**Hand-over after the visit to the contract cleaners' buying group**

They need a hand-lever wringer for string mops that hangs on the rim of their floor buckets. Their present ones leave mops too wet, and staff complain of splashed shoes. They would take 30,000 a year.

**Mops and bucket**
- Mops weigh 350 to 450 g dry, with handles of 22 to 29 mm. The head goes in from above and needs an opening of 170 mm across by 90 mm front to back, with 1.2 litres of room below it.
- The bucket has a straight, rolled rim, round on top and 22 to 24 mm wide. Inside the rim it is at least 290 mm wide and 220 mm front to back. The fill line is 80 mm below the top of the rim.

**Use**
- 200 N on the lever must put at least 900 N on the mop.
- One angry heave of 400 N must do no lasting damage.
- The lever returns by itself. Working it empty takes under 30 N.
- The water goes down into the bucket, not forward or up.
- Fingers stay out of the drive.
- Staff tow the bucket backward by the lever, and the wringer must stay on the rim.
- Life is 100,000 wrings, always wet, with ordinary detergent and water up to 40 °C.

**Size**
- At rest it fits a trolley bay 290 mm wide, 300 mm deep and 550 mm high.
- Mass is at most 3 kg, since it is lifted off to empty the bucket.
- It ships in a carton 400 mm high inside. The customer may finish it by hand, without tools.

Processes and suppliers are open.

# The design

**Pressing down, and closing the mouth**

Two needs pull against each other: a 170 by 90 mm opening to drop a mop through, and no water coming back up through it. A side press, with one plate pushing the mop against a wall, is the simplest answer. On a plate of 198 by 64 mm, 900 N gives 71 kPa. But the top stays open, so the mop climbs out and the water follows it. I press downward instead, with two jaws that close the mouth round the handle to a 19 mm gap. Their 16,100 mm² brings the pressure down to 56 kPa. Whether that wrings dry enough has to be tested, against a wetness the buyer must name.

Jaws that stay level and slide apart would leave two shelves beside the mouth that catch the strings. So the jaws stand on edge when open and tip over as they descend. Each hangs on two 10 mm drive pins and has two guide pins 16 mm away. All run in closed tracks in the side walls. At the top the track hooks over and the pins lie side by side. A ramp at 40° from upright then brings each drive pin from 53 to 30 mm off the middle. After 50 mm of descent the pins stand one above the other and the jaw is level. The remaining 40 mm squeeze the mop. The two notches leave 32 mm for a 29 mm handle.

The basket measures 109 mm front to back at its floor and is 64 mm deep. With a mean of 112 mm and a width of 198 mm it holds 1.4 litres.

**900 N from one hand**

The grip's middle is 258 mm from the shaft. A rack and sector of 44 mm pitch radius give 258/44 = 5.9, so 200 N becomes 1,170 N. The return springs take about 60 N of that at the bottom.

A crank with the same 90 mm stroke and 117° swing needs a 52.7 mm arm. At mid-stroke, where a thick mop stops the lever, it gives only 980 N before springs and friction. A sector of 36 mm radius would give more force but swing 143°, and the grip's tip would end about 100 mm below the rim. A lever as long as the 550 mm height allows would end only about 10 mm above the rim. With 258 mm the tip ends 22 mm above it.

One sector and rack sit in a housing on each side, joined by the shaft, so the jaws stay level. Each mesh carries 200 × 258/(2 × 44) = 586 N and each drive pin half of that, 293 N. The pin is loaded 14.6 mm outside its boss: 293 × 14.6/98 mm³ = 44 MPa there, little for stainless steel. Module 4 teeth 17 mm wide see 586/(17 × 4 × 0.33) = 26 MPa if solid. With their cored roots I estimate 36 MPa, to be tested.

The sector's hub is a 32.5 mm journal on both sides of the teeth, in 33 mm bearings in housing and cover. The 0.5 mm of play allows for moulding scatter and for nylon that swells when wet. A 14 mm hexagon bar carries 25.8 N m from shaft to sector, at 50 MPa in torsion.

The lever stands 57 mm right of the middle, so it passes the mop's handle. It is a one-inch steel tube, 25.4 × 1.2 mm, over a stub on the shaft. Where it leaves the stub, 200 N × 182 mm/527 mm³ gives 69 MPa. Being separate, it comes off for the carton. A snap clip keeps it on; the hand's force goes straight from tube to stub.

**Hanging on the rim**

The squeeze closes inside the frame, through jaws, mop, basket, housings and racks. Only the hand's force reaches the bucket. With the lever 45° forward, that is about 74 N m about the rim. A slot 105 mm deep in each leg turns it into upwards of 700 N between both legs, more on the lever's side. So each leg has a flange against the bucket's wall, a rib behind the flange's foot and a braced prong behind the rim. The slot is 25 mm wide, with a round crown and a sprung 6 mm nib that snaps under the rim.

Water leaves through 34 slots in the floor and seven in the middle of the front wall. A panel in front turns those forward jets down. The rear wall faces the rim and stays shut.

**Making 30,000 a year**

Housings, legs, rails and basket are one polypropylene moulding. Three pieces would put a joint under 586 N on each side. The tool has a core from above, a cavity from below and a slide for each gear room, so the inner faces lean 0.5° along the draw. Gussets inside the housings' rims hold them square for the covers.

Covers, panel and clip are moulded polypropylene too. The jaws need more stiffness and are PP with 30 % glass. Racks and sectors are glass-filled nylon, each symmetrical about its middle plane, so one mould serves both sides. Guide pins are acetal. The shaft, with collars and stub, is an A380 die casting, drilled and broached for the hexagons and powder coated. The axles are sawn C45 bar, zinc plated; the tube is sawn, drilled and powder coated; the grip is moulded TPE. The springs are coiled from 1.4 mm stainless wire. I buy ISO 2338 pins, 10 × 60, and ten 4.2 × 16 tapping screws.

**Putting it together**

The panel snaps into the body. The jaws are held in the mouth while drive pins and guide pins go in through the tracks. The shaft slides in from behind and takes an axle through each wall. Then come, on each side, rack, sector, spring, cover and five screws. The cover traps pins and axle. Tube, clip and grip come last. For packing, the clip comes off and the lever is drawn out with its grip on.

**Against the brief**

- Opening: met. The width is 190 mm at its narrowest. Front to back it is 95 mm over the middle 127 mm, 90 mm at the pin sockets and 86 mm at the jaws' end cheeks. Seen from above, the lever's root on the shaft also cuts it to 91 mm. The end cheeks are 185 − 2 × 3 = 179 mm apart, outside the 170 mm asked for. With the drive pins resting 51 mm off the middle instead of 53, the sockets would leave only 86 mm and the lever's root 89 mm; the 2 mm cost as much of the squeeze.
- Room below: met, 1.4 litres.
- Handles: met, 32 mm.
- 900 N: to be tested. About 1,110 N remain after the springs, so friction may take 19 % and no more. It is still to be summed; if it takes more, the lever must grow.
- 400 N heave: narrowly missed. The tube reaches 138 MPa and holds. The clip's hole runs through the stub from side to side, out of the bending; front to back, its edge would just yield. I expect the skin of the rim slot's crown just to yield. The crown needs a thicker leg, still to be worked out. The basket's floor doubles to 32 MPa, about its yield, and needs deeper ribs; the teeth's strength at 400 N isn't shown yet.
- Return: met by calculation without the damper and the tracks' guards, to be tested with them. The springs pull 16 N together at the top and 63 N at the bottom, against about 5 N of hanging parts and, at the bottom, about 10 N from the lever's own weight. The empty pull is 63 × 44/258 = 11 N, about 15 N with friction.
- Water: the jets are turned down; splash to be tested. Water can still rise through the jaws' 19 mm gap, which needs a flap.
- Fingers: missed in part. The covers shut the sides. Each housing drains below through three slots less than 4 mm wide, since a finger could enter a single drain of 20 × 19 mm when the wringer is off the bucket. But the 10.8 mm tracks are open to the mouth. They have to be closed to fingers and still let the pins through; the guards' hold against a finger, wear and drag have to be tested. The grip can trap fingers 22 mm above the rim, so the lever has to lean further back.
- Towing: to be tested. The nibs should keep it on, but on a thin bucket wall it can rock backward; the slot then needs a sprung pad below the rim.
- Life: to be tested. The teeth's 36 MPa lies at the 35 to 40 MPa I allow wet nylon, so they need smaller cores. The basket's floor, at an estimated 16 MPa with a bunched mop, is near polypropylene's 18, and the rim slot's crown on the lever's side, at an estimated 18, has no margin. Corrosion is open: the zinc-plated axles sit wet in aluminium and need seals, and the tube's bore a coating.
- Bucket: met. The part inside the rim is 257 mm wide and 185 mm front to back. The floor's ribs hang 70 mm below the rim's top, clear of the fill line. Filled to within 55 mm, the basket's floor drowns.
- Bay: met, 257 × 267 × 493 mm; the open front jaw sets the depth.
- Mass: met by estimate, 2.4 kg; all the changes to come may add 0.6 kg together.
- Carton: met, 345 mm without the lever; tube and clip go on by hand.

I also accept some lost motion at the grip from hexagons, hubs and backlash, but not a lever that flies back against a plain stop if let go. It could hit a face, so a damper that acts only on the way back has to slow the return; its strength is to be tested.

The model that follows doesn't have the thicker legs, the floor's deeper ribs, the teeth's smaller cores, the jaws' flap, the lever's further lean, the rim slot's pad, the axles' seals, the coating in the tube's bore, the tracks' guards or the damper yet; all of them have to be made before release.

design.py (build123d, millimetres) builds the pieces and their assembly, and ends with product, the parts list, where each made piece names the folder of its shop programs. Its other words: bodies: what moves as one, the first standing still; joins: how the copies of a body hold; joints: a tree, each at 0 in the pose drawn; holds_by: the pair that keeps a setting, or hand, or load; stops: copies that meet at the end of a range; couples: gears, screws, belts and cables; followers: pushed along until they touch; springs: their two ends; order: each copy with the way it comes from, and how far; show: about six seconds of the product at work; pushed: stays until it is moved on; yearly: how many are made in a year; spec: the ratings, loads, sizes and flows of such a product.

FILE: design.py
"""Down-press mop wringer: a lever turns two sectors, whose racks fold two jaws over the mop and press it into a basket."""
import math

from build123d import *


DRAFT, SEAT_DRAFT = 1, 0.6
PLAY = 0.3  # a side in channels; across in slots
FIT = 0.25  # a side, between mouldings that stand still

# Housings of the body. Outlines are (y, z, corner radius); y = 0 is the middle of the basket.
HALF = 100  # middle to the inner face of a housing, at the shaft
WALL_DRAFT = 0.5  # the inner faces lean outward above the rails and below them
WALL, RIM, HOUSING_T, HOUSING_EDGE_R = 4, 4, 23.5, 3.5
FRONT, CHIN, SHOULDER, CROWN = -80, 58, 52, 345
BACK, NAPE, HIP = 180, 113, 80
RIM_SLOT_Y, RIM_SLOT_W, RIM_SLOT_H, RIM_SLOT_R = 105, 25, 105, 12  # for a rolled bucket rim 22 to 24 wide
NIB, NIB_Z, FINGER_W, FINGER_ROOT = 6, RIM_SLOT_H - 31, 6, 30  # sprung catch under that rim
OUTLINE = [(FRONT + 17, SHOULDER, 20), (HIP, SHOULDER, 7), (HIP, RIM_SLOT_H, 6), (BACK, RIM_SLOT_H, 7), (BACK, 157, 28),
           (NAPE, 198, 60), (NAPE, CROWN - 2, 68), (0, CROWN, 100), (FRONT, 267, 130), (FRONT, CHIN, 7)]
LEG_W, LEG_T, LEG_R, TOE_R, SKIRT_Z = 16, 4.5, 7, 1.8, 7
BRACE_T, BRACE_H, BRACE_PITCH = 2.4, 13, 9.2  # ribs behind the upper stop and at the rim slot
LEG_RIB_Z = 13  # in line with the thrust of the bucket's wall
GUSSET = 16
RIM_GUSSET, RIM_GUSSET_PLACES = 15, 48  # evenly round the inside of the rim, and one to a screw boss
STEP, STEP_Z = 0.5, (137, 150)  # slanted seam across the front of a housing
PILASTER_W, PILASTER_H = 24, 3.5  # the guide channel as it shows in the mouth
DRAIN_W, DRAIN_PITCH, DRAIN_COUNT = 3.5, 9, 3  # slots under a gear room, too narrow for a finger

# Covers
COVER_T, COVER_WALL, COVER_EDGE_R, RIB = 5, 2.2, 3.5, 1.4
LIP_H = 2.5
ANCHOR_Y, ANCHOR_Z = -22, 303  # the boss that also holds the spring
SCREWS = [(-68.5, 85), (-65, 205), (ANCHOR_Y, ANCHOR_Z), (92, 265), (163, RIM_SLOT_H + 18)]
SCREW_D, SCREW_L, SCREW_HOLE, PILOT_D, BOSS_D, BOSS_TOP, CUP_D = 4.2, 16, 4.8, 3.4, 9, 22.5, 9

# Basket of the body, and panel
BASKET_HALF, BASKET_WALL, BASKET_DRAFT, FLOOR_Z, BASKET_TOP = 54.5, 3.2, 3, 50, 114
RAIL_Z, RAIL_H, RAIL_T, LOW_RAIL_Z, LOW_GUSSET = 130, 6.5, 3, 19.5, 10.5
SLOT_W, SLOT_PITCH, SLOT_COUNT, SLOT_Z = 4, 11, 17, (38, 102)
FRONT_SLOTS = 7  # in the middle only: the front wall's closed ends carry the floor to the housings
FLOOR_RIB_T, FLOOR_RIB_H = 2.4, 12
PANEL_Y, PANEL_T, PANEL_Z, PANEL_LIP = FRONT + 3.5, 2.5, (39, 122.5), 6
HOOK_Z, HOOK_W, HOOK_T, CATCH, BARB, BARB_L = (67, 100), 12, 2, 9, 0.8, 3.5  # the panel's snap hooks

# Jaws and their tracks
JAW_L, JAW_NOSE, JAW_HEEL, JAW_WALL, JAW_BEND, JAW_CORNER = 185, 20.5, 23, 3, 7, 7.5
JAW_BACK, JAW_LIP, JAW_SKIRT = 9, -0.5, -8  # heights over the drive pin
JAW_END = JAW_L / 2 + 0.5  # the ears' faces
JAW_RIB_T, JAW_RIB_TOP, JAW_RIB_R = 4, 35, 120
NOTCH_W, NOTCH_DEPTH, NICK_X, NICK_D = 46, 6.5, 28.5, 6
DRIVE_BOSS_D, GUIDE_BOSS_D, BOSS_END, PIN_PITCH = 15.5, 12, 98.4, 16
PIN_Y, PIN_Z, JAW_OPEN = 53, 156, 102  # drive pin and jaw at rest
PIN_D, PIN_L = 10, 60  # drive pins, ISO 2338
PIN_X = HALF + HOUSING_T + COVER_T - COVER_WALL - 0.5 - PIN_L
HEAD_L, SHANK_D, SHANK_L, GUIDE_BORE = 5, 7, 12, 3  # guide pins
NECK = 32  # between the notches of the closed jaws, for mop handles of 22 to 29
TRACK_Y, TRACK_R, RAMP = NECK / 2 + JAW_NOSE - NOTCH_DEPTH, 18, 40
TRACK_W = PIN_D + 0.8

# Gears and springs
MODULE, TEETH, SECTOR_TEETH, PRESSURE, BACKLASH = 4, 22, 10, 20, 0.5
FACE, WEB, FLANGE, SPOKE, TOOTH_RIM, TOOTH_CORE, STROKE = 17, 4, 3.2, 2.4, 4.5, 3, 90
SPINE_W, SPINE_T, SPINE_H, RACK_WEB, ARM, ARM_UNDER, ARM_OVER, EYE_Z, EYE_D = 19, 24, 144, 3, 63.5, 10, 15, 19, 5
BEARING_D, BEARING_WALL, HOOP_D = 33, 3.2, 46
HUB_D = BEARING_D - 0.5  # play for the scatter of two mouldings and the swelling of wet nylon
HUB_SEAT, HUB_HEX_PLAY, HUB_CORE, HUB_CORE_R = 15, 0.2, (9.5, 2.4), 12.2
HUB_HEX_ANGLE = 30  # a flat faces the teeth, so that the moulding's weld line misses the corners
SPRING_D, SPRING_WIRE, SPRING_COILS, SPRING_FREE = 15, 1.4, 52, 98  # free length inside the hooks
PITCH_R = MODULE * TEETH / 2
SWING = math.degrees(STROKE / PITCH_R)
SECTOR_ANGLE = 180 - round(SWING / 2)  # from +y: at half stroke the sector faces its rack
GEAR_X = WALL + 0.5 + FACE / 2  # middle plane of the gears, from the inner face
GEARS = HALF + GEAR_X  # and from the middle
SPRING_Z = PIN_Z + EYE_Z + EYE_D / 2 + FLANGE
SPRING_L = ANCHOR_Z - BOSS_D / 2 - SPRING_Z  # between eye and boss
SPRING_HOOKS = FLANGE + BOSS_D  # its hooks reach so much further, round them

# Shaft and lever
SHAFT_Y, SHAFT_Z, SHAFT_D, COLLAR_D, COLLAR_T = 59, 195.5, 21, 39, 4
SHAFT_END, SHAFT_BORE = HALF - 0.4, 14
HEX_AF, HEX_PLAY, SOCKET_L, SOCKET_PILOT, CHIP_ROOM, AXLE_L = 14, 0.1, 21, 14.5, 4, 47  # stub axles
MARKS_X, MARK_D = (-86, 13, 82), 6  # ejector seats
LEVER_X, LEAN = 57, 17
SOCKET_ANGLE = SECTOR_ANGLE + HUB_HEX_ANGLE + LEAN  # times the sectors to the lever
STUB_D, STUB_SHOULDER, BAND_W, BAND_D = 25, 20, 13, 32
STUB_TOP, STUB_BORE = 76, 17
TUBE_D, TUBE_WALL, TUBE_L = 25.4, 1.2, 284
CLIP_Z, CLIP_H, CLIP_T, CLIP_GAP, CLIP_PEG_D, CLIP_HOLE = 45, 9, 3.5, 19, 5.8, 6.4
GRIP_L, GRIP_D, GRIP_END_D, GRIP_DOME, GRIP_CAP = 100, 34.5, 32, 9, 4
GRIP_BORE, PIP_Z, PIP_H = TUBE_D + 0.2, 12, 0.5
GRIP_Z = TUBE_L + GRIP_CAP - GRIP_L  # up the tube
TUBE_HOLES = CLIP_Z - STUB_SHOULDER, GRIP_Z + PIP_Z  # for the clip's peg and the grip's pips
DIMPLE, DIMPLE_PITCH, DIMPLE_COUNT, DIMPLE_DEPTH = (17, 9), 18, 5, 1


def slope(angle):
    return math.tan(math.radians(angle))


def polar(radius, angle):
    return Vector(radius, 0).rotate(Axis.Z, angle)


def rounded(*corners):
    """A face through corners (u, v, radius)."""
    with BuildSketch() as shape:
        with BuildLine():
            FilletPolyline([c[:2] for c in corners], radius=[c[2] for c in corners], close=True)
        make_face()
    return shape.face()


def span(u0, u1, v0, v1, mode=Mode.ADD):
    """A rectangle between its edges."""
    with Locations(((u0 + u1) / 2, (v0 + v1) / 2)):
        Rectangle(abs(u1 - u0), abs(v1 - v0), mode=mode)


def post(d, z0, z1, draft=SEAT_DRAFT, mode=Mode.ADD):
    """A boss, pin or cored hole, d across at z0, that narrows toward z1 (widens, if the draft is negative)."""
    radii = d / 2, d / 2 - abs(z1 - z0) * slope(draft)
    with Locations((0, 0, (z0 + z1) / 2)):
        Cone(*(radii if z1 > z0 else radii[::-1]), abs(z1 - z0), mode=mode)


def flat(x, y=0.0, z=0.0):
    """The place of a piece that is drawn in the side view."""
    return Pos(x, y, z) * Plane.YZ.location


def outline(inset=0.0):
    """The side view of housing and cover."""
    with BuildSketch() as shape:
        add(rounded(*OUTLINE))
        if inset:
            offset(amount=-inset, kind=Kind.INTERSECTION)
    return shape.face()


def mouth_x(z):
    """How far a housing's inner face lies beyond HALF, above the rails and inside the basket."""
    return (z - SHAFT_Z) * slope(WALL_DRAFT)


def leg_x(z):
    """The same below the rails, outside the basket."""
    return mouth_x(2 * RAIL_Z - z)


def inner_faces():
    """Both as planes, in the side view."""
    return [Plane((0, 0, x(0)), x_dir=(1, 0, 0), z_dir=(0, x(0) - x(1), 1)) for x in (mouth_x, leg_x)]


def basket_y(z):
    """The inside of the basket's front and rear walls."""
    return BASKET_HALF + (z - FLOOR_Z) * slope(BASKET_DRAFT)


def track_points():
    """Foot and knee of a track, and where the drive pin and the guide pin rest in it."""
    rest = Vector(PIN_Y, PIN_Z)
    knee = Vector(TRACK_Y, PIN_Z - (PIN_Y - TRACK_Y) / slope(RAMP))
    return Vector(TRACK_Y, PIN_Z - STROKE - 0.5), knee, rest, rest + polar(PIN_PITCH, 90 - JAW_OPEN)


def tracks(width):
    """The slots of both jaws: upright, then a ramp outward, then a hook that stands the jaw on edge."""
    foot, knee, rest, end = track_points()
    with BuildSketch() as slots:
        with BuildLine(mode=Mode.PRIVATE) as path:
            FilletPolyline(foot, knee, rest, radius=TRACK_R)
            TangentArc(rest, end, tangent=rest - knee)
        SlotArc(path.wire(), width)
        mirror(about=Plane.YZ)
    return slots.sketch


def basket_section(filled=False):
    """Floor, walls, flared mouth and rails; filled, with the room that they enclose."""
    under, mouth, soffit = FLOOR_Z - BASKET_WALL, -FRONT - 0.05, RAIL_Z - RAIL_H
    low_rail = basket_y(SLOT_Z[0]) - 0.3
    outside = [(0, under), (low_rail - RAIL_T - 0.5, under), (low_rail - RAIL_T, LOW_RAIL_Z), (low_rail, LOW_RAIL_Z),
               (basket_y(SLOT_Z[0]), SLOT_Z[0]), (BASKET_HALF + BASKET_WALL, FLOOR_Z), (basket_y(BASKET_TOP) + BASKET_WALL, BASKET_TOP - 1.5),
               (mouth - 9, soffit - 0.3), (mouth - 0.1, soffit), (mouth, RAIL_Z)]
    inside = [(mouth - RAIL_T, RAIL_Z), (mouth - RAIL_T - 0.2, soffit + BASKET_WALL), (mouth - 10, soffit + BASKET_WALL - 0.3),
              (basket_y(BASKET_TOP), BASKET_TOP), (BASKET_HALF, FLOOR_Z), (0, FLOOR_Z)]
    with BuildSketch() as section:
        Polygon(*outside, *([(0, RAIL_Z)] if filled else inside), align=None)
        mirror(about=Plane.YZ)
    return section.face()


def leg_outline():
    """The plate under a housing: toes, the slot for the bucket's rim, and a sprung finger whose nib snaps under that rim."""
    back, seat, tip = RIM_SLOT_Y + RIM_SLOT_W, RIM_SLOT_H - 0.5, NIB_Z + NIB
    slit, prong = back + FINGER_W, back + FINGER_W + NIB
    return rounded((FRONT, RAIL_Z - RAIL_H, 0), (FRONT, 0, LEG_R), (FRONT + LEG_W, 0, LEG_R), (FRONT + LEG_W, SKIRT_Z + 5, 2),
                   (-BASKET_HALF, SKIRT_Z, 10), (RIM_SLOT_Y - 3 * LEG_W, SKIRT_Z, 30), (RIM_SLOT_Y - LEG_W, 0, 20), (RIM_SLOT_Y, 0, LEG_R),
                   (RIM_SLOT_Y, seat, RIM_SLOT_R), (back, seat, RIM_SLOT_R), (back, tip + 3, 1), (prong, tip + 3, 2), (prong - 2, FINGER_ROOT, 1.5),
                   (slit + 0.5, FINGER_ROOT, 1.5), (slit - 1.5, tip, 1), (back - 1, tip, 1), (back - NIB, NIB_Z, 2), (back, NIB_Z - 4 * NIB, 30),
                   (back, 0, LEG_R), (BACK - LEG_W - 4, 0, LEG_R), (BACK - LEG_R, RIM_SLOT_H + RIM, 0), (BACK - LEG_R, RAIL_Z - RAIL_H, 0))


def gear_room():
    """The hollow of a housing. Gussets hold its rim square to the wall, so that the cover's seat stays flat."""
    rim = outline(RIM).outer_wire()
    even = rim.positions([k / RIM_GUSSET_PLACES for k in range(RIM_GUSSET_PLACES)])
    ties = [rim.closest_points(boss)[0] for boss in SCREWS]
    places = ties + [at for at in even if all((at - boss).length > RIM_GUSSET + BOSS_D / 2 for boss in SCREWS)]
    with BuildPart() as room:
        with BuildSketch(Plane.XY.offset(WALL)):
            add(outline(RIM))
        extrude(amount=HOUSING_T - WALL, taper=-DRAFT)
        # gussets round arch and back, clear of the rack's arm, the spring and the upper stop
        for at in places:
            if at.X > HIP + RIM_GUSSET or (at.Y > PIN_Z + ARM_OVER + BRACE_T and not ANCHOR_Y - SPRING_D < at.X < SPINE_W):
                foot = Plane(at + (0, 0, WALL), x_dir=rim.tangent_at(at), z_dir=(0, 0, 1))
                with BuildSketch(foot):
                    Rectangle(BRACE_T, 2 * RIM_GUSSET)
                with BuildSketch(foot.offset(RIM_GUSSET)):
                    Rectangle(BRACE_T - 0.4, 2)
                loft(mode=Mode.SUBTRACT)
    return room.part


def half_body():
    """The right half, lying on its housing's inner face: X is the product's y, Y its z, and Z points outward."""
    rim_h, channel_z, base = HOUSING_T - WALL, GEAR_X - SPINE_T / 2 - 0.5, Plane.XY.offset(-1)
    channel, stop_z, low_rail = SPINE_W / 2 + PLAY, PIN_Z + SPINE_H, basket_y(SLOT_Z[0]) - 0.3
    mouth_face, leg_face = inner_faces()
    with BuildPart() as half:
        # arched housing
        with BuildSketch(base):
            add(outline())
        extrude(amount=HOUSING_T + 1, taper=DRAFT)
        split(bisect_by=Plane.XZ.offset(-RAIL_Z), keep=Keep.BOTTOM)
        split(bisect_by=mouth_face)
        fillet(half.faces().sort_by(Axis.Z)[0].edges().filter_by(lambda e: e.center().Y > RAIL_Z + 1), HOUSING_EDGE_R)
        with BuildPart():
            with BuildSketch(base):
                add(outline())
            extrude(amount=HOUSING_T + 1, taper=DRAFT)
            split(bisect_by=Plane.XZ.offset(-RAIL_Z))
            split(bisect_by=leg_face)
        # leg plate with round toes
        with BuildPart():
            with BuildSketch(base):
                add(leg_outline())
            extrude(amount=LEG_T + 2, taper=DRAFT)
            with BuildSketch(Plane.YZ):
                add(rounded((0, leg_x(0), TOE_R), (RAIL_Z, leg_x(RAIL_Z), 0), (RAIL_Z, LEG_T, 0), (0, LEG_T, TOE_R)))
            extrude(amount=BACK + 1, both=True, mode=Mode.INTERSECT)
        with BuildSketch(Plane((FRONT + STEP, 0, WALL), x_dir=(0, 1, 0), z_dir=(1, 0, -slope(DRAFT)))):
            Polygon((SHOULDER, LEG_T - WALL), (STEP_Z[0], LEG_T - WALL), (STEP_Z[1], rim_h + 0.1), (SHOULDER, rim_h + 0.1), align=None)
        extrude(amount=-1, mode=Mode.SUBTRACT)
        # a flange that spreads the leg's thrust on the bucket's wall, and a brace on the outer prong
        for y, toe in ((RIM_SLOT_Y - BRACE_T / 2 - 0.2, LEG_R + 1), (RIM_SLOT_Y + RIM_SLOT_W + LEG_W + 2, RIM_SLOT_H / 2)):
            with BuildSketch(Plane.XY.offset(LEG_T)):
                span(y - BRACE_T / 2, y + BRACE_T / 2, SKIRT_Z, RIM_SLOT_H + 1)
            with BuildSketch(Plane.XY.offset(LEG_T + BRACE_H)):
                span(y - BRACE_T / 2 + 0.2, y + BRACE_T / 2 - 0.2, toe, RIM_SLOT_H + 1)
            loft()
        # a rib behind the flange's foot keeps the leg from buckling
        for lift, start, t in ((0, 0, BRACE_T), (BRACE_H, BASKET_HALF, BRACE_T - 0.4)):
            with BuildSketch(Plane.XY.offset(LEG_T + lift)):
                span(start, RIM_SLOT_Y - 1, LEG_RIB_Z - t / 2, LEG_RIB_Z + t / 2)
        loft()
        # basket: end wall, floor, walls and rails
        with BuildPart():
            with BuildSketch(Plane.XY.offset(1)):
                add(basket_section(filled=True))
            extrude(amount=-WALL)
            split(bisect_by=mouth_face)
        with BuildSketch(Plane.XY.offset(1)):
            add(basket_section())
        extrude(amount=-HALF - 1)
        # gussets over the upper rail and under the lower one
        for y, z, reach, rise, root in ((FRONT + 0.05, RAIL_Z, GUSSET, GUSSET + HOUSING_EDGE_R, HOUSING_EDGE_R),
                                        (-low_rail, LOW_RAIL_Z, LOW_GUSSET, -LOW_GUSSET - 1, 1.5)):
            with BuildSketch(Plane.XZ.offset(-z)):
                span(y, y + RAIL_T, -reach, root)
            with BuildSketch(Plane.XZ.offset(-z - rise)):
                span(y + 0.2, y + RAIL_T - 0.2, root - 0.5, root)
            loft()
        # pilaster that narrows slightly toward the crown
        with BuildPart() as pad:
            with BuildSketch(mouth_face.offset(HOUSING_EDGE_R)):
                add(outline(0.3))
                span(-PILASTER_W, PILASTER_W, FLOOR_Z - 1, SHOULDER + 1)
                foot = PILASTER_W / 2 + CROWN * slope(WALL_DRAFT)
                Polygon((-foot, 0), (foot, 0), (PILASTER_W / 2, CROWN), (-PILASTER_W / 2, CROWN), align=None, mode=Mode.INTERSECT)
            extrude(amount=-HOUSING_EDGE_R - PILASTER_H, taper=3)
            fillet(pad.faces().sort_by(Axis.Z)[0].edges().filter_by(lambda e: e.center().Y > FLOOR_Z + 1), PILASTER_H - 0.5)
        # gear room with the rack's backing rib and channel
        add(gear_room(), mode=Mode.SUBTRACT)
        with BuildSketch(Plane.XY.offset(WALL)):
            span(-channel - 3, 0, SHAFT_Z - 10, stop_z + 3)
        extrude(amount=BRACE_H, taper=SEAT_DRAFT)
        with BuildSketch(Plane.XY.offset(channel_z)):
            span(-channel, channel, 0, CROWN)
            add(outline(RIM + 0.5), mode=Mode.INTERSECT)
        extrude(amount=HOUSING_T, taper=-SEAT_DRAFT, mode=Mode.SUBTRACT)
        # slots through the rim drain the room and keep fingers out
        with BuildSketch(Plane.XY.offset(WALL)):
            with Locations((0, SHOULDER + RIM / 2)), GridLocations(DRAIN_PITCH, 0, DRAIN_COUNT, 1):
                Rectangle(DRAIN_W, 2 * RIM)
        extrude(amount=HOUSING_T, taper=-SEAT_DRAFT, mode=Mode.SUBTRACT)
        # upper stop with three braces to the crown
        with BuildSketch(Plane.XY.offset(channel_z)):
            span(-channel - 1, channel + 1, stop_z, stop_z + 3)
            with Locations((0, (stop_z + CROWN) / 2)), GridLocations(BRACE_PITCH, 0, 3, 1):
                Rectangle(BRACE_T, CROWN - stop_z - 2)
            add(outline(RIM / 2), mode=Mode.INTERSECT)
        extrude(amount=WALL + BRACE_H - channel_z, taper=SEAT_DRAFT)
        # tracks, and windows for the panel's hooks
        with BuildSketch(Plane.XY.offset(WALL)):
            add(tracks(TRACK_W))
            with Locations(*[(PANEL_Y + PANEL_T + CATCH + BARB_L / 2, z) for z in HOOK_Z]):
                Rectangle(BARB_L + 2 * FIT, HOOK_W + 2 * FIT)
        extrude(amount=-WALL - 2, taper=SEAT_DRAFT, mode=Mode.SUBTRACT)
        # bearing boss and screw bosses
        with Locations((SHAFT_Y, SHAFT_Z)):
            post(BEARING_D + 2 * BEARING_WALL, WALL, GEAR_X - WEB / 2 - PLAY)
            post(BEARING_D, GEAR_X - WEB / 2, -1, DRAFT, Mode.SUBTRACT)
        with Locations(*SCREWS):
            post(BOSS_D, WALL, BOSS_TOP)
            post(PILOT_D, BOSS_TOP, WALL + 1, mode=Mode.SUBTRACT)
    return half.part


def make_body():
    """Both housings, the rails and the basket, in one moulding."""
    under = FLOOR_Z - BASKET_WALL
    front_wall = Plane((0, -basket_y(SLOT_Z[0]), SLOT_Z[0]), x_dir=(1, 0, 0), z_dir=(0, -1, -slope(BASKET_DRAFT)))
    with BuildPart() as body:
        add(flat(HALF) * half_body())
        mirror(about=Plane.YZ)
        # ribs under the floor
        with BuildSketch(Plane.XY.offset(under)):
            with GridLocations(SLOT_PITCH, 0, SLOT_COUNT + 1, 1):
                Rectangle(FLOOR_RIB_T, 2 * BASKET_HALF - BASKET_WALL)
        extrude(amount=-FLOOR_RIB_H, taper=DRAFT)
        # drain slots in the floor and behind the panel; the rear wall faces the bucket's rim and is shut
        with BuildSketch(Plane.XY.offset(FLOOR_Z)):
            with GridLocations(SLOT_PITCH, BASKET_HALF - 2, SLOT_COUNT, 2):
                SlotOverall(BASKET_HALF - 10, SLOT_W, rotation=90)
        extrude(amount=-BASKET_WALL, taper=-BASKET_DRAFT, mode=Mode.SUBTRACT)
        with BuildSketch(front_wall):
            height = SLOT_Z[1] - SLOT_Z[0]
            foot = SLOT_W / 2 + height * slope(SEAT_DRAFT)
            with GridLocations(SLOT_PITCH, 0, FRONT_SLOTS, 1):
                add(rounded((-foot, 0, 0), (foot, 0, 0), (SLOT_W / 2, height, 1.5), (-SLOT_W / 2, height, 1.5)))
        extrude(amount=BASKET_WALL + 1, mode=Mode.SUBTRACT)
    return body.part

def make_right_cover():
    """Lies on the housing's rim: X is the product's y, Y its z, and Z points outward."""
    taper, ceiling, seat = (HOUSING_T + 1) * slope(DRAFT), COVER_T - COVER_WALL, BOSS_TOP - HOUSING_T
    lip = RIM - (HOUSING_T - WALL) * slope(DRAFT) + FIT
    with BuildPart() as cover:
        with BuildSketch():
            add(outline(taper))
        extrude(amount=COVER_T, taper=2)
        fillet(cover.edges().group_by(Axis.Z)[-1], COVER_EDGE_R)
        with BuildSketch():
            add(outline(taper + COVER_WALL))
        extrude(amount=ceiling, taper=10, mode=Mode.SUBTRACT)
        # lip inside the housing's rim, left out along the bottom
        with BuildSketch(Plane.XY.offset(ceiling)):
            add(outline(lip))
            add(outline(lip + RIB), mode=Mode.SUBTRACT)
        extrude(amount=-ceiling - LIP_H, taper=DRAFT)
        with BuildSketch():
            span(-ARM - 1, ARM + 1, SHOULDER, SHOULDER + 3 * RIM)
        extrude(amount=-LIP_H, taper=-3, mode=Mode.SUBTRACT)
        # two ribs that hold the rack in its channel
        with BuildSketch(Plane.XY.offset(ceiling)):
            span(SPINE_W / 2 + PLAY, SPINE_W / 2 + PLAY + RIB, PIN_Z - STROKE - 5, PIN_Z + SPINE_H)
            mirror(about=Plane.YZ)
        extrude(amount=GEAR_X + FACE / 2 + 0.5 - HOUSING_T - ceiling, taper=DRAFT)
        # outer bearing of the sector
        with Locations((SHAFT_Y, SHAFT_Z)):
            web = GEAR_X + WEB / 2 - HOUSING_T
            post(BEARING_D + 2 * COVER_WALL, ceiling, web + PLAY)
            post(BEARING_D, web, ceiling, DRAFT, Mode.SUBTRACT)
        # cups for the screws' heads
        with Locations(*SCREWS):
            post(CUP_D + 2 * COVER_WALL, ceiling, seat, DRAFT)
            post(CUP_D, COVER_T, seat + COVER_WALL, DRAFT, Mode.SUBTRACT)
            Cylinder(SCREW_HOLE / 2, 2 * COVER_T, mode=Mode.SUBTRACT)
    return cover.part

def make_left_cover():
    return mirror(make_right_cover(), Plane.XY)


def panel_x(z):
    """The panel's ends follow the legs."""
    return HALF + leg_x(z) - FIT


def make_panel():
    """Lies on its back: X is the product's x, Y its z, and Z points forward."""
    low, high = PANEL_Z
    with BuildPart() as panel:
        with BuildSketch():
            Polygon((-panel_x(low), low), (panel_x(low), low), (panel_x(high), high), (-panel_x(high), high), align=None)
        extrude(amount=PANEL_T, taper=DRAFT)
        fillet(panel.edges().filter_by(Axis.X).group_by(Axis.Z)[-1], 1)
        # stiffening lips along both edges
        with BuildSketch():
            span(0, HALF - 2, low + 1, low + 1 + RIB)
            span(0, HALF - 2, high - 4 - RIB, high - 4)
            mirror(about=Plane.YZ)
        extrude(amount=-PANEL_LIP, taper=DRAFT)
        # hooks that butt on the basket's wall and snap into the housings
        for z in HOOK_Z:
            x, reach = panel_x(z + HOOK_W / 2), -PANEL_Y - PANEL_T - basket_y(z + HOOK_W / 2) - BASKET_WALL - FIT
            with BuildPart():
                with BuildSketch(Plane.XZ.offset(-z)):
                    Polygon((x - HOOK_T, 0), (x - HOOK_T + 0.3, -reach), (x - 0.3, -reach), (x - 0.1, -CATCH - BARB_L), (x + FIT + BARB, -CATCH - 0.6),
                            (x + FIT + BARB, -CATCH), (x + 0.1, -CATCH), (x, 0), align=None)
                    mirror(about=Plane.YZ)
                extrude(amount=HOOK_W / 2, both=True)
                with BuildSketch():
                    span(-HALF - 2, HALF + 2, z - HOOK_W / 2, z + HOOK_W / 2)
                extrude(amount=-reach, taper=DRAFT, mode=Mode.INTERSECT)
    return panel.part


def jaw_tray(inset=0.0):
    """The tray of a jaw, running on past its nose; with an inset, the room under it."""
    with BuildPart() as tray:
        with BuildSketch(Plane.XY.offset(JAW_SKIRT)):
            span(-JAW_L / 2 + inset, JAW_L / 2 - inset, -JAW_HEEL - 0.5 + inset, 2 * JAW_NOSE)
        extrude(amount=JAW_BACK - JAW_SKIRT - inset, taper=2)
        fillet(tray.edges().filter_by(lambda e: e.center().Z > JAW_SKIRT + 1 and e.center().Y < JAW_NOSE + 10), JAW_BEND - inset)
    return tray.part


def make_jaw():
    """Lies closed, its drive pins along X and its nose toward +Y."""
    end, ear, socket = JAW_END, GUIDE_BOSS_D / 2 + 0.2, PIN_X - PLAY
    with BuildPart() as jaw:
        # fish-belly rib
        with BuildSketch(Plane.YZ):
            add(rounded((0, JAW_BACK - 1, 0), (ear - 0.5, JAW_BACK - 1, 0), (ear - 0.5, JAW_BACK, 0), (JAW_RIB_T / 2, JAW_BACK, 1.5),
                        (JAW_RIB_T / 2 - 0.3, JAW_RIB_TOP + 1, 0), (0, JAW_RIB_TOP + 1, 0)))
            mirror(about=Plane.YZ)
        extrude(amount=end - 5, both=True)
        with BuildSketch(Plane.XZ):
            add(rounded((-end, 0, 0), (end, 0, 0), (end, PIN_PITCH + 1, 0), (end / 2, JAW_RIB_TOP, JAW_RIB_R),
                        (-end / 2, JAW_RIB_TOP, JAW_RIB_R), (-end, PIN_PITCH + 1, 0)))
        extrude(amount=2 * ear, both=True, mode=Mode.INTERSECT)
        fillet(jaw.edges().filter_by(lambda e: e.center().Z > PIN_PITCH + 5), 1.5)
        add(jaw_tray())
        # an ear at each end carries the guide pin, and slopes into the rib
        with BuildPart():
            root, foot = BOSS_END - SHANK_L - JAW_WALL, DRIVE_BOSS_D / 2 + 1
            with BuildSketch(Plane.YZ.offset(end)):
                add(rounded((-foot, JAW_SKIRT, 0), (foot, JAW_SKIRT, 0), (ear - 0.3, PIN_PITCH + ear, ear), (0.3 - ear, PIN_PITCH + ear, ear)))
            extrude(amount=-2 * JAW_BEND)
            with BuildSketch(Plane.XZ):
                add(rounded((root - 1, JAW_BACK - 1, 0), (end + 1, JAW_SKIRT - 20, 0), (end + 1, PIN_PITCH + ear + 0.1, 0), (root, PIN_PITCH + ear + 0.1, 4)))
            extrude(amount=2 * ear, both=True, mode=Mode.INTERSECT)
            mirror(about=Plane.YZ)
        add(jaw_tray(JAW_WALL), mode=Mode.SUBTRACT)
        # end view: the cheeks fall away from nose and heel
        with BuildSketch(Plane.YZ):
            add(rounded((JAW_NOSE, JAW_RIB_TOP + 1, 0), (-JAW_HEEL - 2, JAW_RIB_TOP + 1, 0), (-JAW_HEEL - 2, JAW_LIP, 0),
                        (JAW_WALL + 1 - JAW_HEEL, JAW_LIP, 0), (-JAW_HEEL / 2, JAW_SKIRT, 6), (JAW_NOSE - 10, JAW_SKIRT, 7),
                        (JAW_NOSE - 2.5, JAW_LIP + 1, 15), (JAW_NOSE, JAW_BACK, 0)))
        extrude(amount=JAW_L, both=True, mode=Mode.INTERSECT)
        # notch for the mop's neck, with a nick at each side
        notch_r = (NOTCH_W**2 / 4 + NOTCH_DEPTH**2) / (2 * NOTCH_DEPTH)
        with BuildSketch():
            with Locations((0, JAW_NOSE - NOTCH_DEPTH + notch_r)):
                Circle(notch_r)
            with GridLocations(2 * NICK_X, 0, 2, 1), Locations((0, JAW_NOSE + NICK_D / 3)):
                Circle(NICK_D / 2)
        extrude(amount=JAW_BACK, mode=Mode.SUBTRACT)
        # rounded corners at the nose
        with BuildSketch(Plane.XY.offset(JAW_SKIRT)):
            add(rounded((-end, -2 * JAW_HEEL, 0), (end, -2 * JAW_HEEL, 0), (end, JAW_NOSE + 0.5, JAW_CORNER), (-end, JAW_NOSE + 0.5, JAW_CORNER)))
        extrude(amount=JAW_RIB_TOP - JAW_SKIRT + 1, mode=Mode.INTERSECT)
        # a long socket under the plate takes the drive pin's moment to the rib
        with BuildPart():
            r, mouth, floor = DRIVE_BOSS_D / 2 + 0.1, JAW_L / 2 - JAW_WALL + 0.5, socket - 2
            with BuildSketch(Plane.YZ.offset(mouth)):
                add(rounded((-r, -r, r - 0.1), (r, -r, r - 0.1), (r + 0.2, JAW_BACK - JAW_WALL, 0), (-r - 0.2, JAW_BACK - JAW_WALL, 0)))
            extrude(amount=floor - 1 - mouth)
            split(bisect_by=Plane((floor, 0, 0), z_dir=(1, 0, slope(DRAFT))))
            mirror(about=Plane.YZ)
        # bosses that reach to the walls, bored for the pins; the ear is cored between them
        for way in (1, -1):
            with Locations(Rot(0, 90 * way, 0)):
                post(DRIVE_BOSS_D, end, BOSS_END, DRAFT)
                with Locations((0, 0, BOSS_END)):
                    Hole(PIN_D / 2 + 0.05, BOSS_END - socket)
            with Locations(Pos(0, 0, PIN_PITCH) * Rot(0, 90 * way, 0)):
                post(GUIDE_BOSS_D, end, BOSS_END, DRAFT)
                post(SHANK_D, BOSS_END, BOSS_END - SHANK_L - PLAY, mode=Mode.SUBTRACT)
            with BuildSketch(Plane.YZ.offset(way * end)):
                with Locations((0, (DRIVE_BOSS_D + 2 * PIN_PITCH - GUIDE_BOSS_D) / 4)):
                    SlotOverall(PIN_D - 1, 2)
            extrude(amount=-way * (SHANK_L - 3), taper=DRAFT, mode=Mode.SUBTRACT)
    return jaw.part


def make_drive_pin():
    with BuildPart() as pin:
        # lies between the floor of its socket and the cover
        with BuildSketch():
            Circle(PIN_D / 2)
        extrude(amount=PIN_L)
        chamfer(pin.edges().filter_by(GeomType.CIRCLE), 1)
    return pin.part


def make_guide_pin():
    """Its shank is pressed into a jaw; its head slides in the track, and the rack's arm lies behind it once the lever moves."""
    shank = SHANK_D / 2 + 0.05
    with BuildPart() as pin:
        with BuildSketch(Plane.XZ):
            add(rounded((0, -SHANK_L, 0), (shank - SHANK_L * slope(SEAT_DRAFT), -SHANK_L, 0.8), (shank, 0, 0), (PIN_D / 2, 0, 0), (PIN_D / 2, HEAD_L, 0.5), (0, HEAD_L, 0)))
        revolve(axis=Axis.Z)
        post(GUIDE_BORE, HEAD_L, -SHANK_L, mode=Mode.SUBTRACT)
    return pin.part


def make_rack():
    """The same on both faces, so that one piece serves both sides. X is the product's y; Y = 0 at the arm's slots."""
    pitch, pitch_x, flank = math.pi * MODULE, SHAFT_Y - PITCH_R, slope(PRESSURE)
    root_x, tip_x, half = pitch_x - 1.25 * MODULE, pitch_x + MODULE, (pitch - BACKLASH) / 4
    gap = SHAFT_Z - PIN_Z + PITCH_R * math.radians(180 - SECTOR_ANGLE) - (SECTOR_TEETH - 1) / 2 * pitch  # of the sector's first tooth
    teeth, slot_r = [gap + (k - 0.5) * pitch for k in range(SECTOR_TEETH)], (PIN_D + PLAY) / 2
    with BuildPart() as rack:
        # spine, cross arm and teeth
        with BuildSketch() as plan:
            span(-SPINE_W / 2, root_x, 0, SPINE_H)
            add(rounded((-ARM, -ARM_UNDER, 6), (ARM, -ARM_UNDER, 6), (ARM, ARM_OVER, 8), (-ARM, ARM_OVER, 8)))
            with Locations(*[(0, y) for y in teeth]):
                Polygon((root_x, -half - 1.25 * MODULE * flank), (tip_x, MODULE * flank - half),
                        (tip_x, half - MODULE * flank), (root_x, half + 1.25 * MODULE * flank), align=None)
            fillet(plan.vertices().filter_by(lambda v: abs(v.X - root_x) < 0.01 and ARM_OVER + 1 < v.Y < SPINE_H - 1), 0.3 * MODULE)
        extrude(amount=FACE / 2, taper=SEAT_DRAFT)
        with BuildSketch(Plane.XY.offset(FACE / 2)):
            span(0.1 - SPINE_W / 2, SPINE_W / 2 - 0.1, ARM_OVER - FLANGE + 0.6, SPINE_H - 0.1)
        extrude(amount=(SPINE_T - FACE) / 2, taper=SEAT_DRAFT)
        # eye for the spring
        with BuildSketch():
            with Locations((ANCHOR_Y, EYE_Z - FLANGE / 2)):
                SlotCenterToCenter(FLANGE, EYE_D + 2 * FLANGE, rotation=90)
            with Locations((ANCHOR_Y, EYE_Z)):
                Circle(EYE_D / 2, mode=Mode.SUBTRACT)
        extrude(amount=WEB / 2)
        # slots for the drive pins
        with BuildSketch():
            with GridLocations(TRACK_Y + PIN_Y + 2, 0, 2, 1):
                SlotCenterToCenter(PIN_Y - TRACK_Y + 4, 2 * slot_r)
        extrude(amount=FACE / 2, taper=-SEAT_DRAFT, mode=Mode.SUBTRACT)
        # pockets down to the web
        ribs = [ARM_OVER - SPOKE / 2, *(gap + k * pitch for k in (1, 3, 5, 7)), SPINE_H - SPOKE / 2 - 0.2]  # each behind a gap
        with BuildSketch(Plane.XY.offset(RACK_WEB / 2)):
            middle, floor, chord, ceiling = TRACK_Y - slot_r - FLANGE - 1, FLANGE - ARM_UNDER, slot_r + FLANGE - 0.2, ARM_OVER - FLANGE + 0.2
            add(rounded((0, floor, 0), (middle + 4, floor, 0.6), (middle, -2.5, 6), (middle, chord, 8), (ARM - 4.2, chord - 0.8, 1),
                        (ARM - 6, ceiling, 1), (0, ceiling, 0)))
            mirror(about=Plane.YZ)
            for low, high in zip(ribs, ribs[1:]):
                with Locations((-0.5, (low + high) / 2)):
                    RectangleRounded(SPINE_W - 2 * SPOKE - 1, high - low - SPOKE, 1)
            with Locations(*[(root_x + TOOTH_CORE / 2, y) for y in teeth]):
                Circle(TOOTH_CORE / 2)
        extrude(amount=SPINE_T / 2, taper=-DRAFT, mode=Mode.SUBTRACT)
        mirror(about=Plane.XY)
    return rack.part


def make_sector():
    """Symmetric about X and about its middle plane, so that it serves both sides."""
    root, tip, base = PITCH_R - 1.25 * MODULE, PITCH_R + MODULE, PITCH_R * math.cos(math.radians(PRESSURE))
    step, reach, hub_l = 360 / TEETH, 180 * SECTOR_TEETH / TEETH, GEAR_X - PLAY

    def involute(r):
        angle = math.acos(min(base / r, 1))
        return math.degrees(math.tan(angle) - angle)

    half = math.degrees((math.pi * MODULE - BACKLASH) / 4 / PITCH_R) + involute(PITCH_R)
    with BuildPart() as gap:
        for z in (0, FACE / 2):
            draft_by = z * slope(SEAT_DRAFT)
            with BuildSketch(Plane.XY.offset(z)):
                with BuildLine():
                    flanks = [ThreePointArc([polar(r, way * (step / 2 - half + involute(r))) + (0, way * draft_by * 1.2) for r in (base, PITCH_R, tip + 0.3)])
                              for way in (1, -1)]
                    Polyline(flanks[0] @ 1, (tip + 2, 0), flanks[1] @ 1)
                    ThreePointArc(flanks[0] @ 0, (root - draft_by, 0), flanks[1] @ 0)
                make_face()
        loft()
    with BuildPart() as sector:
        # segment, and gaps with fully rounded roots
        with BuildSketch():
            Circle(tip)
            Polygon((0, 0), polar(2 * tip, -reach), (2 * tip, 0), polar(2 * tip, reach), align=None, mode=Mode.INTERSECT)
        extrude(amount=FACE / 2, taper=SEAT_DRAFT)
        with PolarLocations(0, SECTOR_TEETH + 1, -reach, 2 * reach + step):
            add(gap.part, mode=Mode.SUBTRACT)
        # pockets down to the web leave a rim, a spoke behind each cored tooth, and room for the bearings
        with BuildSketch(Plane.XY.offset(WEB / 2)):
            Circle(root - TOOTH_RIM)
            with PolarLocations((root + HOOP_D / 2) / 2, SECTOR_TEETH, step / 2 - reach, 2 * reach):
                Rectangle(root - HOOP_D / 2 + 2, SPOKE, mode=Mode.SUBTRACT)
            with PolarLocations(root, SECTOR_TEETH, step / 2 - reach, 2 * reach):
                Circle(TOOTH_CORE / 2)
        extrude(amount=FACE / 2, taper=-DRAFT, mode=Mode.SUBTRACT)
        # the web runs on round the hub, which is a journal at both ends
        with BuildSketch():
            Circle(HOOP_D / 2)
        extrude(amount=WEB / 2, taper=DRAFT)
        post(HUB_D, WEB / 2, hub_l, DRAFT)
        # the hub is cored behind the corners of its hexagon, so that a spoke backs each flat
        with BuildSketch(Plane.XY.offset(hub_l)):
            with PolarLocations(HUB_CORE_R, 6, HUB_HEX_ANGLE):
                SlotOverall(*HUB_CORE, rotation=90)
        extrude(amount=WEB / 4 - hub_l, taper=DRAFT, mode=Mode.SUBTRACT)
        # a straight seat for the stub axle, with a drafted lead-in at each end
        with BuildSketch(Plane.XY.offset(HUB_SEAT / 2)) as seat:
            RegularPolygon((HEX_AF + HUB_HEX_PLAY) / 2, 6, major_radius=False, rotation=HUB_HEX_ANGLE)
        extrude(amount=-HUB_SEAT / 2, mode=Mode.SUBTRACT)
        extrude(seat.sketch, amount=hub_l, taper=-SEAT_DRAFT, mode=Mode.SUBTRACT)
        mirror(about=Plane.XY)
    return sector.part


def make_stub_axle():
    with BuildPart() as axle:
        # hexagon bar through a sector into the shaft, between the floor of its socket and the cover
        with BuildSketch():
            RegularPolygon(HEX_AF / 2, 6, major_radius=False)
        extrude(amount=AXLE_L)
    return axle.part


def shaft_casting():
    """Along X, with the lever's stub along Z."""
    spigot_d = TUBE_D - 2 * TUBE_WALL - 0.4
    with BuildPart() as shaft:
        # band round the foot of the stub
        with BuildSketch(Plane.XZ):
            span(LEVER_X - BAND_W / 2, LEVER_X + BAND_W / 2, -BAND_D, BAND_D)
        extrude(amount=BAND_D / 2 + 1, taper=3, both=True)
        with BuildSketch(Plane.YZ):
            Circle(BAND_D / 2)
            with Locations((0, STUB_SHOULDER - 0.5)):
                Rectangle(STUB_D - 2, 0.1)
            make_hull()
        extrude(amount=HALF, mode=Mode.INTERSECT)
        fillet(shaft.edges().filter_by(lambda e: abs(e.center().Y) > 1 and e.center().Z < STUB_SHOULDER - 1 and abs(e.center().X - LEVER_X) > 1), 2)
        # body with collars
        with BuildSketch():
            add(rounded((0, 0, 0), (SHAFT_END, 0, 0), (SHAFT_END, COLLAR_D / 2, 0.8),
                        (SHAFT_END - COLLAR_T + 0.5, COLLAR_D / 2, 1.5), (SHAFT_END - COLLAR_T, SHAFT_D / 2, 2.5), (0, SHAFT_D / 2, 0)))
            mirror(about=Plane.YZ)
        revolve(axis=Axis.X)
        # stub
        with BuildSketch(Plane.XZ.shift_origin((LEVER_X, 0, 0))):
            add(rounded((0, -SHAFT_D / 2 + 1, 0), (STUB_D / 2, 4, 6), (STUB_D / 2, STUB_SHOULDER, 0.5), (spigot_d / 2, STUB_SHOULDER, 0),
                        (spigot_d / 2, STUB_TOP, 1.5), (0, STUB_TOP, 0)))
        revolve(axis=Axis((LEVER_X, 0, 0), (0, 0, 1)))
        # cored from both ends and from the top of the stub
        with Locations(Rot(0, 90, 0), Rot(0, -90, 0)):
            post(SHAFT_BORE, SHAFT_END, 0, mode=Mode.SUBTRACT)
        with BuildSketch(Plane.XZ.shift_origin((LEVER_X, 0, 0))):
            add(rounded((0, SHAFT_D / 2 - 0.5, 0), (STUB_BORE / 2 - 1.5, SHAFT_D / 2 - 0.5, 1), (STUB_BORE / 2, STUB_TOP, 0), (0, STUB_TOP, 0)))
        revolve(axis=Axis((LEVER_X, 0, 0), (0, 0, 1)), mode=Mode.SUBTRACT)
        # ejector seats
        with Locations(Rot(90, 0, 0)):
            with Locations(*[(x, 0) for x in MARKS_X]):
                post(MARK_D, SHAFT_D / 2 + 0.1, SHAFT_D / 2 - 0.7, 10, Mode.SUBTRACT)
    return shaft.part


def make_shaft():
    with BuildPart() as shaft:
        add(shaft_casting())
        # the clip's hole runs from side to side, out of the bending
        with Locations(Pos(LEVER_X, 0, CLIP_Z) * Rot(0, 90, 0)):
            Cylinder(CLIP_HOLE / 2, STUB_D, mode=Mode.SUBTRACT)
        # a drilled and broached socket for a stub axle at each end
        for way in (1, -1):
            with Locations(Rot(0, 90 * way, 0) * Pos(0, 0, SHAFT_END)):
                Hole(SOCKET_PILOT / 2, SOCKET_L + CHIP_ROOM)
                post(SOCKET_PILOT, -SOCKET_L - CHIP_ROOM, -SOCKET_L - CHIP_ROOM - 1, 59, Mode.SUBTRACT)
            with BuildSketch(Plane.YZ.offset(way * SHAFT_END)):
                RegularPolygon((HEX_AF + HEX_PLAY) / 2, 6, major_radius=False, rotation=SOCKET_ANGLE)
            extrude(amount=-way * SOCKET_L, mode=Mode.SUBTRACT)
    return shaft.part


def make_lever():
    with BuildPart() as lever:
        with BuildSketch():
            Circle(TUBE_D / 2)
            Circle(TUBE_D / 2 - TUBE_WALL, mode=Mode.SUBTRACT)
        extrude(amount=TUBE_L)
        # from side to side for the clip's peg, front to back for the grip's pips
        with Locations(*[Pos(0, 0, z) * turn for z, turn in zip(TUBE_HOLES, (Rot(0, 90, 0), Rot(90, 0, 0)))]):
            Cylinder(CLIP_HOLE / 2, 2 * TUBE_D, mode=Mode.SUBTRACT)
    return lever.part


def make_clip():
    """A C round the left of the tube, with a peg through tube and stub. Its arms spring 3.2 a side to go on."""
    inner = TUBE_D / 2 + 0.02
    reach = math.degrees(math.asin((CLIP_GAP + CLIP_T) / (2 * inner + CLIP_T)))
    with BuildPart() as clip:
        with BuildSketch():
            with BuildLine(mode=Mode.PRIVATE) as arc:
                CenterArc((0, 0), inner + CLIP_T / 2, reach - 90, 360 - 2 * reach)
            SlotArc(arc.edge(), CLIP_T)
        extrude(amount=CLIP_H / 2, taper=DRAFT, both=True)
        with BuildSketch():
            add(rounded((0, -inner - 2.5, 0), (CLIP_PEG_D / 2, -inner - 2.5, 2.5), (CLIP_PEG_D / 2, inner + 1, 0), (0, inner + 1, 0)))
        revolve(axis=Axis.Y)
    return clip.part


def make_grip():
    def barrel(inset):
        end, belly = GRIP_END_D / 2 - inset, GRIP_D / 2 - inset
        return rounded((0, inset, 0), (end, inset, 1.5), (belly + 0.5, GRIP_L / 2, 900), (end, GRIP_L - inset, GRIP_DOME - inset), (0, GRIP_L - inset, 0))

    with BuildPart() as grip:
        with BuildSketch(Plane.XZ):
            add(barrel(0))
        revolve(axis=Axis.Z)
        # oval dimples in its skin
        with BuildSketch(Plane.XZ):
            with Locations((0, GRIP_L / 2 + 1)), GridLocations(0, DIMPLE_PITCH, 1, DIMPLE_COUNT):
                Ellipse(DIMPLE[0] / 2, DIMPLE[1] / 2)
        extrude(amount=GRIP_D, mode=Mode.SUBTRACT)
        with BuildSketch(Plane.XZ):
            add(barrel(DIMPLE_DEPTH))
        revolve(axis=Axis.Z)
        post(GRIP_BORE, 0, GRIP_L - GRIP_CAP, mode=Mode.SUBTRACT)  # starts easily on the tube, then narrows and is stretched
        # two pips that spring into the tube's upper holes
        with Locations(Pos(0, 0, PIP_Z) * Rot(90, 0, 0), Pos(0, 0, PIP_Z) * Rot(-90, 0, 0)):
            post(CLIP_HOLE - 0.2, TUBE_D / 2 + 0.3, TUBE_D / 2 - PIP_H, 20)
    return grip.part


def make_spring():
    with BuildPart() as spring:
        # hooked between the rack's eye and a boss of the housing
        with BuildSketch():
            Circle(SPRING_D / 2)
            Circle(SPRING_D / 2 - SPRING_WIRE, mode=Mode.SUBTRACT)
        extrude(amount=SPRING_L)
    return spring.part


def make_screw():
    with BuildPart() as screw:
        with BuildSketch(Plane.XZ):
            add(rounded((0, -SCREW_L, 0), (0.4, -SCREW_L, 0), (SCREW_D / 2, 3.4 - SCREW_L, 0), (SCREW_D / 2, 0, 0),
                        (4, 0, 0), (4, 3.5, 2), (0, 3.5, 0)))
        revolve(axis=Axis.Z)
        with BuildSketch(Plane.XY.offset(3.5)):
            Rectangle(4.2, 1)
            Rectangle(1, 4.2)
        extrude(amount=-2, mode=Mode.SUBTRACT)
    return screw.part


def outward(side, x, y, z):
    """A place on the left (-1) or right (1), with the piece's Z pointing outward."""
    return Pos(side * x, y, z) * Rot(0, 90 * side, 0)

if __name__ == "__main__":
    SIDES = (-1, 1)
    pivot = Pos(0, SHAFT_Y, SHAFT_Z) * Rot(-LEAN, 0, 0)
    stub = pivot * Pos(LEVER_X, 0, 0)
    open_jaw = Pos(0, -PIN_Y, PIN_Z) * Rot(JAW_OPEN, 0, 0)
    jaws = [open_jaw, Rot(0, 0, 180) * open_jaw]
    gears = [flat(side * GEARS, SHAFT_Y, SHAFT_Z) * Rot(0, 0, SECTOR_ANGLE) * Rot(90 - 90 * side, 0, 0) for side in SIDES]
    jaw, drive_pin, guide_pin, rack, sector = make_jaw(), make_drive_pin(), make_guide_pin(), make_rack(), make_sector()
    stub_axle, spring, screw = make_stub_axle(), make_spring(), make_screw()
    assembly = Compound(children=[
        Pos(0, 0, 0) * make_body(),  # Body-1
        flat(-HALF - HOUSING_T) * make_left_cover(),  # Left cover-1
        flat(HALF + HOUSING_T) * make_right_cover(),  # Right cover-1
        Pos(0, PANEL_Y + PANEL_T, 0) * Rot(90, 0, 0) * make_panel(),  # Panel-1
        *[place * jaw for place in jaws],  # Jaw
        *[outward(side, PIN_X, y, PIN_Z) * drive_pin for y in (-PIN_Y, PIN_Y) for side in SIDES],  # Drive pin
        *[place * outward(side * way, BOSS_END, 0, PIN_PITCH) * guide_pin for place, way in zip(jaws, (1, -1)) for side in SIDES],  # Guide pin
        *[flat(side * GEARS, 0, PIN_Z) * rack for side in SIDES],  # Rack
        *[place * sector for place in gears],  # Sector
        *[place * Pos(0, 0, SHAFT_END - SOCKET_L - GEARS) * Rot(0, 0, HUB_HEX_ANGLE) * stub_axle for place in gears],  # Stub axle
        *[Pos(side * GEARS, ANCHOR_Y, SPRING_Z) * spring for side in SIDES],  # Spring
        pivot * make_shaft(),  # Shaft-1
        stub * Pos(0, 0, STUB_SHOULDER) * make_lever(),  # Lever-1
        stub * Pos(0, 0, CLIP_Z) * Rot(0, 0, 90) * make_clip(),  # Clip-1
        stub * Pos(0, 0, STUB_SHOULDER + GRIP_Z) * make_grip(),  # Grip-1
        *[outward(side, HALF + BOSS_TOP + COVER_WALL, y, z) * screw for side in SIDES for y, z in SCREWS],  # Screw
    ])


def copies(piece, first, last):
    return [f"{piece}-{n}" for n in range(first, last + 1)]


LEFT, RIGHT = [-1, 0, 0], [1, 0, 0]
HANDS, ENDS = [(1, "left", -1), (2, "right", 1)], [(1, "front", -1), (2, "rear", 1)]  # copy number, name, sign
UP_LEVER = [0, math.sin(math.radians(LEAN)), math.cos(math.radians(LEAN))]
GREY, BLUE, WHITE = "#4e4f4c plastic", "#0a22b4 plastic", "#e4e2e8 plastic"
A2 = {"material": "stainless steel 304", "finish": "stainless steel"}

product = {
    "name": "Down-press mop wringer",
    "yearly": 30000,
    "pieces": {
        "Body": {"folder": "body", "material": "PP", "finish": GREY},
        "Left cover": {"folder": "left_cover", "material": "PP", "finish": BLUE},
        "Right cover": {"folder": "right_cover", "material": "PP", "finish": BLUE},
        "Panel": {"folder": "panel", "material": "PP", "finish": BLUE},
        "Jaw": {"folder": "jaw", "material": "PP-GF30", "finish": WHITE},
        "Guide pin": {"folder": "guide_pin", "material": "acetal (POM)", "finish": WHITE},
        "Rack": {"folder": "rack", "material": "PA6-GF30", "finish": "black plastic"},
        "Sector": {"folder": "sector", "material": "PA6-GF30", "finish": "black plastic"},
        "Stub axle": {"folder": "stub_axle", "material": "steel C45", "finish": "zinc steel"},
        "Spring": {"folder": "spring", "material": "stainless spring steel 301", "finish": "stainless steel"},
        "Shaft": {"folder": "shaft", "material": "aluminium A380", "finish": "#2e2d2a paint"},
        "Lever": {"folder": "lever", "material": "mild steel S235", "finish": "#aab0b8 paint"},
        "Clip": {"folder": "clip", "material": "PP", "finish": BLUE},
        "Grip": {"folder": "grip", "material": "TPE", "finish": "#857d79 plastic"},
        "Drive pin": {"bought": f"ISO2338 {PIN_D}x{PIN_L}", **A2},
        "Screw": {"bought": f"TAPPING {SCREW_D}x{SCREW_L}", **A2},
    },
    "bodies": {
        "frame": ["Body-1"],
        "lever": ["Shaft-1", "Stub axle-1", "Stub axle-2", "Sector-1", "Sector-2", "Lever-1", "Clip-1", "Grip-1"],
        "left rack": ["Rack-1"],
        "right rack": ["Rack-2"],
        **{f"{end} pins": copies("Drive pin", 2 * m - 1, 2 * m) for m, end, _ in ENDS},
        **{f"{end} jaw": [f"Jaw-{m}", *copies("Guide pin", 2 * m - 1, 2 * m)] for m, end, _ in ENDS},
    },
    # the grip is also held by its two pips, and the clip's peg holds the tube on the stub
    "joins": [["Grip-1", "Lever-1", "press"], ["Clip-1", "Lever-1", "snap"], ["Panel-1", "Body-1", "snap"],
              *[[pin, f"Jaw-{m}", "press"] for m, _, _ in ENDS for pin in copies("Guide pin", 2 * m - 1, 2 * m)]],
    "joints": [
        {"name": "lever", "type": "hinge", "on": "frame", "moves": "lever", "at": [0, SHAFT_Y, SHAFT_Z], "axis": RIGHT, "range": [0, SWING]},
        *[{"name": f"{hand} rack", "type": "slide", "on": "frame", "moves": f"{hand} rack",
           "at": [side * GEARS, 0, SHAFT_Z], "axis": [0, 0, -1], "range": [0, STROKE]} for _, hand, side in HANDS],
        # a jaw's two drive pins move as one, and slide in the left rack as in the right
        *[{"name": f"{end} pins", "type": "slide", "on": "right rack", "moves": f"{end} pins",
           "at": [GEARS, way * PIN_Y, PIN_Z], "axis": [0, -way, 0], "range": [0, PIN_Y - TRACK_Y]} for _, end, way in ENDS],
        *[{"name": f"{end} jaw", "type": "hinge", "on": f"{end} pins", "moves": f"{end} jaw", "at": [JAW_END, way * PIN_Y, PIN_Z],
           "axis": [way, 0, 0], "range": [0, JAW_OPEN], "holds_by": [f"Guide pin-{2 * m}", "Body-1"]} for m, end, way in ENDS],
    ],
    "couples": [{"follows": f"{hand} rack", "drive": "lever", "ratio": STROKE / SWING, "between": [f"Rack-{n}", f"Sector-{n}"]}
                for n, hand, _ in HANDS],
    # the body's closed tracks push drive pins and guide pins both ways
    "followers": [{"joint": f"{end} {joint}", "between": [f"{pin}-{2 * m}", "Body-1"], "pushed": True}
                  for joint, pin in (("pins", "Drive pin"), ("jaw", "Guide pin")) for m, end, _ in ENDS],
    "stops": [{"joint": "lever", "at": at, "between": [f"Rack-{n}", "Body-1"]} for at in (0, SWING) for n, _, _ in HANDS],
    "springs": [{"copy": f"Spring-{n}", "from": ["frame", [side * GEARS, ANCHOR_Y, SPRING_Z + SPRING_L]],
                 "to": [f"{hand} rack", [side * GEARS, ANCHOR_Y, SPRING_Z]]} for n, hand, side in HANDS],
    "order": [
        {"put": ["Body-1"]},
        {"put": ["Panel-1"], "from": [0, -1, 0], "travel": 30},
        {"put": ["Jaw-1"], "path": [[0, 0, 30], [0, -60, 0]]},
        {"put": ["Jaw-2"], "from": [0, 1, 0], "travel": 150},
        *[step for n, way in ((1, LEFT), (2, RIGHT)) for step in (
            {"put": [f"Drive pin-{n}", f"Drive pin-{n + 2}"], "from": way, "travel": 70},
            {"put": [f"Guide pin-{n}", f"Guide pin-{n + 2}"], "from": way, "travel": 45})],
        {"put": ["Shaft-1"], "from": [0, 1, 0], "travel": 150},
        *[step for n, way in ((1, LEFT), (2, RIGHT)) for step in (
            {"put": [f"Stub axle-{n}"], "from": way, "travel": 50},
            {"put": [f"Rack-{n}"], "from": way, "travel": 30},
            {"put": [f"Sector-{n}"], "from": way, "travel": 30},
            {"put": [f"Spring-{n}"], "from": way, "travel": 30},
            {"put": ["Left cover-1" if n == 1 else "Right cover-1"], "from": way, "travel": 20},
            {"put": copies("Screw", 5 * n - 4, 5 * n), "from": way, "travel": 30})],
        {"put": ["Lever-1"], "from": UP_LEVER, "travel": 70},
        {"put": ["Clip-1"], "from": LEFT, "travel": 40},
        {"put": ["Grip-1"], "from": UP_LEVER, "travel": 110},
    ],
    "show": [{"move": {"lever": angle}, "seconds": seconds, "steady": True}
             for angle, seconds in ((10, 1.5), (45, 1.5), (SWING, 0.8), (45, 0.6), (10, 1.5), (0, 1.2))],
    # the 900 N on the mop are shared by both racks
    "spec": {"work": [{"drive": "lever", "by": "arm", "out": "right rack", "travel": STROKE, "newtons": 900}],
             "loads": [{"joint": "lever", "newtons": 200}, {"on": "Body-1", "newtons": 1100, "way": [0, 0, -1], "at": [0, 0, FLOOR_Z]}],
             "size": [257, 267, 493]},
}
